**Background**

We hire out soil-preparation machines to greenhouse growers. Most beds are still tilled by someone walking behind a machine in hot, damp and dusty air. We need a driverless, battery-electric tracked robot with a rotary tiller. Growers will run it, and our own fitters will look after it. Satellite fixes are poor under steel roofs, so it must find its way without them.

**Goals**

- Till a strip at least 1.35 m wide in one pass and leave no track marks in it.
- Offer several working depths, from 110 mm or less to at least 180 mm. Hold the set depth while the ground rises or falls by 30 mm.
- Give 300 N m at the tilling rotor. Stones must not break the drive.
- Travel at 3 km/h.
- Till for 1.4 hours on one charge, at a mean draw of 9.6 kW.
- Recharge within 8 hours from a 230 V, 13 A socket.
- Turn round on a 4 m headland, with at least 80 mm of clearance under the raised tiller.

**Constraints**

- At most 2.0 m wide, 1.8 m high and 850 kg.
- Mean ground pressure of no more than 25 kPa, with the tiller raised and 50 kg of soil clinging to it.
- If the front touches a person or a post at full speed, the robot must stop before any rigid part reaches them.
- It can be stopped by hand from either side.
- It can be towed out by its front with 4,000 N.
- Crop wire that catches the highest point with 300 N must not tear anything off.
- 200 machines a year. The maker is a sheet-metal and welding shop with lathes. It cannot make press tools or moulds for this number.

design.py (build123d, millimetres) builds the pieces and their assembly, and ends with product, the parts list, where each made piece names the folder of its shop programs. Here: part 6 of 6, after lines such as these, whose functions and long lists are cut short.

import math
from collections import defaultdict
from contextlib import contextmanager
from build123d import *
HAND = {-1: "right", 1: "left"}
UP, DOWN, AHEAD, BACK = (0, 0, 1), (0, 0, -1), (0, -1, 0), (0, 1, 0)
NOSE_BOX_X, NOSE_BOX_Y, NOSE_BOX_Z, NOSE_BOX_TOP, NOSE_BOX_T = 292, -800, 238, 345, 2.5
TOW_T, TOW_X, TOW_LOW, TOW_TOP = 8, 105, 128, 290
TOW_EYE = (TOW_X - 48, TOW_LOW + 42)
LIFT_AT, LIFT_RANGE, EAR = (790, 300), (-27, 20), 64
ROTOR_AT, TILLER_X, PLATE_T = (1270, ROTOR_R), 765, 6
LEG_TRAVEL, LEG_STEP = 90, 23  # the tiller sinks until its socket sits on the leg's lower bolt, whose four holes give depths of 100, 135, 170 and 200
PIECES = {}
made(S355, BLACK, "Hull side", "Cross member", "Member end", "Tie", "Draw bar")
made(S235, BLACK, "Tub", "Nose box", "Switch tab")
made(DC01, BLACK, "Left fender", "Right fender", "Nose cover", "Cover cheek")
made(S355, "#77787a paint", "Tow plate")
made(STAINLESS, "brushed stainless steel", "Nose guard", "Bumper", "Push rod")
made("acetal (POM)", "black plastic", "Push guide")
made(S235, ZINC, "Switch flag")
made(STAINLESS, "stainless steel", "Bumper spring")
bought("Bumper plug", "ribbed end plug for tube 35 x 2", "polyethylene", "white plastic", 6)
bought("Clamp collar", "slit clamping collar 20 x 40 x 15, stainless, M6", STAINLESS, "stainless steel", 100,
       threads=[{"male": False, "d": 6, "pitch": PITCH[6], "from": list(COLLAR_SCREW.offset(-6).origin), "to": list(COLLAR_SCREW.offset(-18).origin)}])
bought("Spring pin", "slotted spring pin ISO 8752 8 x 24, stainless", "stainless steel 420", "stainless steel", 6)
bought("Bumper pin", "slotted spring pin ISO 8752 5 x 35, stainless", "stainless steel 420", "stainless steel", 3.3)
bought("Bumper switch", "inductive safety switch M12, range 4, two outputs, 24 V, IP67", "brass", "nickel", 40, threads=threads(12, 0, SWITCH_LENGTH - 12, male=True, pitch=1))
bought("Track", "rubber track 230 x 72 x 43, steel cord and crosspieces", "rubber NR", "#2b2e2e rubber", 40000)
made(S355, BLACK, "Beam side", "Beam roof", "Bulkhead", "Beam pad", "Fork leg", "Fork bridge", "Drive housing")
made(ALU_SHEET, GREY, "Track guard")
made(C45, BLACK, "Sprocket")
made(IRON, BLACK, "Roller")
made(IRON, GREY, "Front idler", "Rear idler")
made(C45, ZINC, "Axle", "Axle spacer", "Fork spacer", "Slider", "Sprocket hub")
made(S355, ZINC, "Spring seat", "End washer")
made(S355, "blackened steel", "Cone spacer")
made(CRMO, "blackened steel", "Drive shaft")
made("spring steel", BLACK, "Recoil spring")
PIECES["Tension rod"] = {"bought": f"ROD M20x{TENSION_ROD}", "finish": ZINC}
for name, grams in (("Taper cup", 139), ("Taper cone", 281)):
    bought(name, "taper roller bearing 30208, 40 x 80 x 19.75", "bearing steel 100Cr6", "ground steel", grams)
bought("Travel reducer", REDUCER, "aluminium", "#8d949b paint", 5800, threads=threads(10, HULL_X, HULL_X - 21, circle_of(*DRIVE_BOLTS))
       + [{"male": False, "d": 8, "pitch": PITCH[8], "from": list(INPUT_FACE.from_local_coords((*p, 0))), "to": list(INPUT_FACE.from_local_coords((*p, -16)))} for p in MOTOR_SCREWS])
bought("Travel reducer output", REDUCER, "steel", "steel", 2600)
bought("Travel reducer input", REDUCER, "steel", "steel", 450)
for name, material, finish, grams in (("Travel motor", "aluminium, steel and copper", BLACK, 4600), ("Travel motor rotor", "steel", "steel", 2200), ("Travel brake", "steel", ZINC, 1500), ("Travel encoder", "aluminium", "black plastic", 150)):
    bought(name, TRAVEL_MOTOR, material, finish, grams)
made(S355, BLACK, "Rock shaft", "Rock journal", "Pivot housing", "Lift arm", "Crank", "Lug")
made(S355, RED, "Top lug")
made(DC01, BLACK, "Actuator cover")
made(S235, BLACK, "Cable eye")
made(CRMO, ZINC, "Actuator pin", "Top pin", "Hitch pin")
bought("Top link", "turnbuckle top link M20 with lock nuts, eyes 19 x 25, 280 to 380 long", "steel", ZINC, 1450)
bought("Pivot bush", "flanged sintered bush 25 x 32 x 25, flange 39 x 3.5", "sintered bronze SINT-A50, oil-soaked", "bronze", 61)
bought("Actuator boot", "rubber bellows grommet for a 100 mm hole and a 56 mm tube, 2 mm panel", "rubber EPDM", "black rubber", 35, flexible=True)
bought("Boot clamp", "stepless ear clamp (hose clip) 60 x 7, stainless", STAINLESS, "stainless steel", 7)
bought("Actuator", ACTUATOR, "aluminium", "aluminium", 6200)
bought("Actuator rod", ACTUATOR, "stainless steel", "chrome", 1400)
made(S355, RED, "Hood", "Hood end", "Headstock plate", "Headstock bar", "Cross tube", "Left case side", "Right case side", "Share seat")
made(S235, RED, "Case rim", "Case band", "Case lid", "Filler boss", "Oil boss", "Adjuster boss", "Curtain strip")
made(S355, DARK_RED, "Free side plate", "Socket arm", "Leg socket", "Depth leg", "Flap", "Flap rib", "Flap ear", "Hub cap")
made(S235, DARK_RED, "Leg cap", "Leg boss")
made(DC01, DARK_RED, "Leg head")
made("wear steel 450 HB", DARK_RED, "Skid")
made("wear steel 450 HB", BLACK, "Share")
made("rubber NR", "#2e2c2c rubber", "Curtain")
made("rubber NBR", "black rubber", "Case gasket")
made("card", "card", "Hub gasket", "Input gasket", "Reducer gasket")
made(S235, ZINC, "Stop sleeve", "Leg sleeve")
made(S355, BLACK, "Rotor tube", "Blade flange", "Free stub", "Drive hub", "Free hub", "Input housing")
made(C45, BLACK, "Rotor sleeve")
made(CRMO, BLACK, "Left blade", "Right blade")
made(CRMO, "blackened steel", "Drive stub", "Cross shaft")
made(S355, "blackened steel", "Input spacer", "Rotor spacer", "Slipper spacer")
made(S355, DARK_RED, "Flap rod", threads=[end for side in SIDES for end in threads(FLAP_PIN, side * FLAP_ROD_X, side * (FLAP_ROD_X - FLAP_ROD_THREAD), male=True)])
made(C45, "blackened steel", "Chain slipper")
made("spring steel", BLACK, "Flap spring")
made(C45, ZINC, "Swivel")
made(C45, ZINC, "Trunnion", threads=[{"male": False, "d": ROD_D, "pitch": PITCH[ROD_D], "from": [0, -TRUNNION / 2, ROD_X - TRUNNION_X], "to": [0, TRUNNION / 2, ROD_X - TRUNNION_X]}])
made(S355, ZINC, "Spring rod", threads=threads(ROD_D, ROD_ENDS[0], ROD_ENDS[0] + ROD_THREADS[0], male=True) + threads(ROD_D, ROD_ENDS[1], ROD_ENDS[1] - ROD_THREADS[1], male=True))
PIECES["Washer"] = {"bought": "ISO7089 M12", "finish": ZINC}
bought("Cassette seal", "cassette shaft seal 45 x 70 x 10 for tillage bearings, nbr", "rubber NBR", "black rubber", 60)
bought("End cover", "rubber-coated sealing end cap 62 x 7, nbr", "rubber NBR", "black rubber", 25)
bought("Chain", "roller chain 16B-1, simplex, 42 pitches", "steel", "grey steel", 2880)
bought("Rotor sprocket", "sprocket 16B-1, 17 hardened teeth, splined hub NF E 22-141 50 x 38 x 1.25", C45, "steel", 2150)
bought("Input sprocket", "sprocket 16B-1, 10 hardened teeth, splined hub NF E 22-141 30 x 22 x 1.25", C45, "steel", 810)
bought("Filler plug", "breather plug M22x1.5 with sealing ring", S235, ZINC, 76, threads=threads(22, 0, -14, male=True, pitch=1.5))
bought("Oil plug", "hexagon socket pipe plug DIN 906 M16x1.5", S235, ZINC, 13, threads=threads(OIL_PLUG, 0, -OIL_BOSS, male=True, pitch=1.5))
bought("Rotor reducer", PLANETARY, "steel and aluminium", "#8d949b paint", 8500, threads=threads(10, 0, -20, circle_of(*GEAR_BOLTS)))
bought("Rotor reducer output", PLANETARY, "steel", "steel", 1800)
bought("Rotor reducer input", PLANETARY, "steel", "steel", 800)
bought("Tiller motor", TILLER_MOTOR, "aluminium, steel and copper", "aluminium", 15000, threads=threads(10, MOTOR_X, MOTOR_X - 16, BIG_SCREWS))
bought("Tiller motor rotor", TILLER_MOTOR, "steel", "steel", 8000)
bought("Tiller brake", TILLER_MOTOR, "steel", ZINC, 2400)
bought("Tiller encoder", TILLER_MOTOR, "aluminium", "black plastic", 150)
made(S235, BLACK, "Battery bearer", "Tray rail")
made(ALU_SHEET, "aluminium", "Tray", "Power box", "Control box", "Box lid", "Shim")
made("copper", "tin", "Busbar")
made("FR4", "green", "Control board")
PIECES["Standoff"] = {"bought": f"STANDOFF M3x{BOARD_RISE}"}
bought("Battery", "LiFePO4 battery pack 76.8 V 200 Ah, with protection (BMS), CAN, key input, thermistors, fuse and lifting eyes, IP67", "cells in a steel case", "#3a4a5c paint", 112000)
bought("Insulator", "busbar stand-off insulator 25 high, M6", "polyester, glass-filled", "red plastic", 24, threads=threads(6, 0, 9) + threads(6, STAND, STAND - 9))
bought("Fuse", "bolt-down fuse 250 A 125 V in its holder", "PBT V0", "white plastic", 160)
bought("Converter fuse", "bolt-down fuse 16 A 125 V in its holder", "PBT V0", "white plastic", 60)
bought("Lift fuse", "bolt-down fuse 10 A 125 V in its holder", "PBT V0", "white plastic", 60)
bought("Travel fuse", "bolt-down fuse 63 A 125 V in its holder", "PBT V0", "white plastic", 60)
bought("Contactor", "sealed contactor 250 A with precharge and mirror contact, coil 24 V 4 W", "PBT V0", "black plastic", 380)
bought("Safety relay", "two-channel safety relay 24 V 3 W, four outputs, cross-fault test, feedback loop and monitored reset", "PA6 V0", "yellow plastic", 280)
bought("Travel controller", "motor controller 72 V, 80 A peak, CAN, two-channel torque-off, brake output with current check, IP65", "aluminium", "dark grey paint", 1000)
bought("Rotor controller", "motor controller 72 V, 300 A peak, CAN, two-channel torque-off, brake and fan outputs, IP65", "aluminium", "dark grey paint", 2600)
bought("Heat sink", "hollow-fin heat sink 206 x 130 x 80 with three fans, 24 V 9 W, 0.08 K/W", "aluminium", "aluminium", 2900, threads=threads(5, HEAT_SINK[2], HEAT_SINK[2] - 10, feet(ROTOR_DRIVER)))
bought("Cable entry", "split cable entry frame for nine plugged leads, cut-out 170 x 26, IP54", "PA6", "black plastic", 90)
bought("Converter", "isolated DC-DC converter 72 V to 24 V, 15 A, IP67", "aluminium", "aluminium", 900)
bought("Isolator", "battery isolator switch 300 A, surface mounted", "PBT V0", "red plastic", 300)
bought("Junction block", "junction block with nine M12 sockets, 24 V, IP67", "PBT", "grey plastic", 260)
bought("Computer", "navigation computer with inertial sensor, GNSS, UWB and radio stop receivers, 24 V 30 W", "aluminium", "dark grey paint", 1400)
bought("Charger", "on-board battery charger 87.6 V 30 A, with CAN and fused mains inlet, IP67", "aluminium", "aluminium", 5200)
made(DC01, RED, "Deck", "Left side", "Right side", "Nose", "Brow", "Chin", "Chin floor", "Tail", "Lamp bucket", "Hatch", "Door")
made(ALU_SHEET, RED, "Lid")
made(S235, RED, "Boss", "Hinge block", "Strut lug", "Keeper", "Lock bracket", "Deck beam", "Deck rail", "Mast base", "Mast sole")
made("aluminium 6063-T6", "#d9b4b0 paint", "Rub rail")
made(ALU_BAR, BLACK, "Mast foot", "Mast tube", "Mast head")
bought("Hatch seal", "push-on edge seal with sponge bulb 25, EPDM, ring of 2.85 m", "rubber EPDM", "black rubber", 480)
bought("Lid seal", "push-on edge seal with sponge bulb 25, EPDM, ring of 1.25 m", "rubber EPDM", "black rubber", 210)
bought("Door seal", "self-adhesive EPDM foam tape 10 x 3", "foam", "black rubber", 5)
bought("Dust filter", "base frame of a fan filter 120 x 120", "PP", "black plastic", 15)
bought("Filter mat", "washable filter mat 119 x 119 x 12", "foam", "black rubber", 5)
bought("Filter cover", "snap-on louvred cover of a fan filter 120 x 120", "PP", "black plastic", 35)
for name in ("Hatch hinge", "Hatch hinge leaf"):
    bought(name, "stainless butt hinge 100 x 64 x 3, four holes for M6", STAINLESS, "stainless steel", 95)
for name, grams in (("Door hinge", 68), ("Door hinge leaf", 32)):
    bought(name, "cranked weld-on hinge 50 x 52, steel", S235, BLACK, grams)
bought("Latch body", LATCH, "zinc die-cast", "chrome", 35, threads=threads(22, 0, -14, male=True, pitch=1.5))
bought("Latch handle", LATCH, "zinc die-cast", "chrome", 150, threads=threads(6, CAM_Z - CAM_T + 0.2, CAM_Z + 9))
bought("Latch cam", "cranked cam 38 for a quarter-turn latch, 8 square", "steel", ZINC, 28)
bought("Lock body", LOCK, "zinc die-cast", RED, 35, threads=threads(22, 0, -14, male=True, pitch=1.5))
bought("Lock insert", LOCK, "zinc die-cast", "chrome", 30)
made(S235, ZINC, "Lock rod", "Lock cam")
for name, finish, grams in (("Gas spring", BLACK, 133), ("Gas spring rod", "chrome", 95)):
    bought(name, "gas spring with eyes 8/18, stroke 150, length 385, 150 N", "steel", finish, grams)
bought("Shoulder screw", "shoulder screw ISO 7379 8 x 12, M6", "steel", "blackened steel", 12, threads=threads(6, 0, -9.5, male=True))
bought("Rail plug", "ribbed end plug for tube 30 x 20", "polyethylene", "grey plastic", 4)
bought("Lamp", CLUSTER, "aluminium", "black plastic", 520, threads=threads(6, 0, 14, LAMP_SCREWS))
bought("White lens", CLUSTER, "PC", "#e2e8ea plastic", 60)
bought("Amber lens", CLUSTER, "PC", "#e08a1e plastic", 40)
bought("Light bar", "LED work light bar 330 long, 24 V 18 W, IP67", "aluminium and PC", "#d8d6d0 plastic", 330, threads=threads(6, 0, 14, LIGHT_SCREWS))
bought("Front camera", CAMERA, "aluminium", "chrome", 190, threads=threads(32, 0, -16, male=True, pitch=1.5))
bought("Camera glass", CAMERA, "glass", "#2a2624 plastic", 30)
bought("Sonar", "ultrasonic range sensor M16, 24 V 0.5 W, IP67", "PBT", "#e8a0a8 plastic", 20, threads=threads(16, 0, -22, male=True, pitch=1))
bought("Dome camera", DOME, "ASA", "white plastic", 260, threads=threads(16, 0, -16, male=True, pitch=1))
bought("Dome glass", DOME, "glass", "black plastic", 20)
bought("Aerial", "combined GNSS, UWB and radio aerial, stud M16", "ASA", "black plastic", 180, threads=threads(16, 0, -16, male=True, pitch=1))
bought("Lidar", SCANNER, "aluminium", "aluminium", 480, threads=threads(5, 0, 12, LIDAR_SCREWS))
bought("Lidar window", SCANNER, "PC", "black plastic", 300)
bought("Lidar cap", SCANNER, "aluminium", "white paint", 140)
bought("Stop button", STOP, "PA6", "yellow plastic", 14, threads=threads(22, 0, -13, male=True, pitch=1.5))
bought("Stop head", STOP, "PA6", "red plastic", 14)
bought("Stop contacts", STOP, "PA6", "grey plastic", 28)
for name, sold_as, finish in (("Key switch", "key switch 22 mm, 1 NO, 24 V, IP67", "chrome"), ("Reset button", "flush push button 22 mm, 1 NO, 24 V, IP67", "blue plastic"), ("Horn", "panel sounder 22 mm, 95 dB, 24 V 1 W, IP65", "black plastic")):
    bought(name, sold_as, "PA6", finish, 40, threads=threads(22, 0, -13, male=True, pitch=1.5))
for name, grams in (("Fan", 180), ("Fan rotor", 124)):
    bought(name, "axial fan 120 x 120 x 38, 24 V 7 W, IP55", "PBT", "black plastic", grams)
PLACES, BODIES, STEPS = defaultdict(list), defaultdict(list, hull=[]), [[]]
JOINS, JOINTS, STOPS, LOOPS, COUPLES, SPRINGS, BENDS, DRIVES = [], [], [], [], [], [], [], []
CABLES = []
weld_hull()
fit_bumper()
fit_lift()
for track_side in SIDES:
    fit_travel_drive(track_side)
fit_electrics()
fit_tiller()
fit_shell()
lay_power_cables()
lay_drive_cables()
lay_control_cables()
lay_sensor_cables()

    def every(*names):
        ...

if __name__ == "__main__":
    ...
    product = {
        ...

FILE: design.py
        "pieces": PIECES,
        "bodies": BODIES,
        "joins": JOINS,
        "joints": JOINTS,
        "stops": STOPS,
        "loops": LOOPS,
        "couples": COUPLES,
        "springs": SPRINGS,
        "bends": BENDS,
        "drives": DRIVES,
        "tools": [{"on": "Hood-1", "at": [0, *ROTOR_AT], "payload_kg": 50}],  # soil that clings, on top of the tiller's own mass
        # Tracks, skids and blades stand on the soil at z = 0. When the lift lets the tiller sink, the first of these cut into it, and the others follow them. The rubber curtain folds back
        "digs": every("Share", "Left blade", "Right blade", "Free side plate")
        + every("Blade flange", "Rotor tube", "Drive hub", "Free hub", "Hub cap", "Case band", "Right case side", "Left case side"),
        # Rails
        #   76.8 V, 125 A (330 peak): battery, isolator, 250 A fuse, a contactor in each pole, busbars; red and black single cores, 50 mm2
        #   24 V, 15 A: converter, fed ahead of the contactors through a 16 A fuse (2.5 mm2); a two-core lead to the control board (6 A). It feeds no drive
        #   its minus lies on the hull, from which the converter isolates the battery; the board fuses each branch: J1 3 A, J2 1.5 A, J3 4 A, J7 and J8 together 1.5 A
        #   5 V and 3.3 V, 0.2 A: regulators on the control board
        #   mains, 230 V 13 A, only while it charges: fused inlet of the charger; a green lead earths the hull; 2 x 6 mm2 to the battery's fused charge socket
        #   no live metal lies open outside the power box: battery, converter and controllers have touch-proof plugs
        # Drives
        #   travel motors, 25 A (50 peak): a travel controller each, fed by 10 mm2 from a 63 A fuse at the busbar; orange leads, 3 x 6 mm2
        #   travel brakes, 24 V 1 A, and encoders: brake output and encoder input of the same controller; black and grey leads
        #   a switch on each travel brake's hand lever breaks its coil's lead; a controller that finds no coil current gives no torque, and reports it on the bus, so that no other drive starts
        #   tiller motor, 110 A (220 peak), its brake and its encoder: rotor controller, fed by 50 mm2; an orange silicone lead, 3 x 16 + 2 x 1 mm2, and a grey one, over the lift's pivot
        #   lift actuator, 6 A: its own driver, fed by 2.5 mm2 from a 10 A fuse at the busbar; up, down and potentiometer on plug J6, the only one with a single row
        #   the three controllers: CAN and two torque-off lines in a chain from plug J5; the bus has a TVS array there, and at J1, J2 and J3
        #   the bus is a short star, with both of its 120 ohm terminators on the control board
        # Sensors, lamps and fans
        #   lidar, both cameras and aerial: the computer, by blue leads that also feed them; the computer hangs on plug J1
        #   head lamps, indicators, light bar, sonars, horn and the battery's CAN: front junction block, on plug J3
        #   fans, tail stop buttons and the charger's CAN, which bars the drives while mains is plugged in: rear junction block, on plug J2
        #   bumper switches, front stop buttons and reset button: safety junction block, on plug J8
        #   the key switch wakes the battery; the heat sink's fans hang on the rotor controller
        # Stop circuit
        #   stop buttons, bumper switches and radio stop lie in two channels of the safety relay (plug J7). Each channel drops one
        #   contactor, by a lead of its own, and one torque-off line: tracks, rotor and lift lose their power, and the three brakes close
        #   only the reset button arms it again, and only if both mirror contacts are shut; the horn sounds for 3 s before any drive starts
        "cables": CABLES,
        "order": STEPS[0],
        "show": [
            {"light": True, "seconds": 0.3},
            {"move": {"lift": -17, "left depth leg": LEG_TRAVEL, "right depth leg": LEG_TRAVEL, "flap": 55, "rotor": 720, "left sprocket": 120, "right sprocket": 120}, "seconds": 1.3, "steady": True},  # sinks in
            {"move": {"rotor": 1800, "left sprocket": 480, "right sprocket": 480}, "seconds": 1.9, "steady": True},  # tills, 135 deep
            {"move": {"lift": 0, "left depth leg": 0, "right depth leg": 0, "flap": 0}, "seconds": 0.7, "steady": True},  # stops the rotor, and draws it out
            {"move": {"lift": LIFT_RANGE[1]}, "seconds": 0.8, "steady": True},  # lifts at the end of the bed
            {"move": {"left sprocket": 660, "right sprocket": 300}, "seconds": 0.9},  # turns on the spot
            {"move": {"lift": 0}, "seconds": 0.7},  # sets down for the next bed
        ],
        "spec": {
            "grams": 680000,
            "volts": 76.8,
            "watts": 9600,  # mean, while tilling: 8100 for the rotor, 1200 for the tracks and 300 for the rest
            "run_hours": 1.4,  # on 90% of 15.4 kWh
            "loads": [{"joint": "rotor", "newton_metres": 300}, *[{"joint": f"{hand} sprocket", "newton_metres": 400} for hand in HAND.values()], {"on": "Tow plate-1", "newtons": 4000, "way": list(AHEAD), "at": [TOW_EYE[0], NOSE_BOX_Y - TOW_T, TOW_EYE[1]]}],
        },
    }
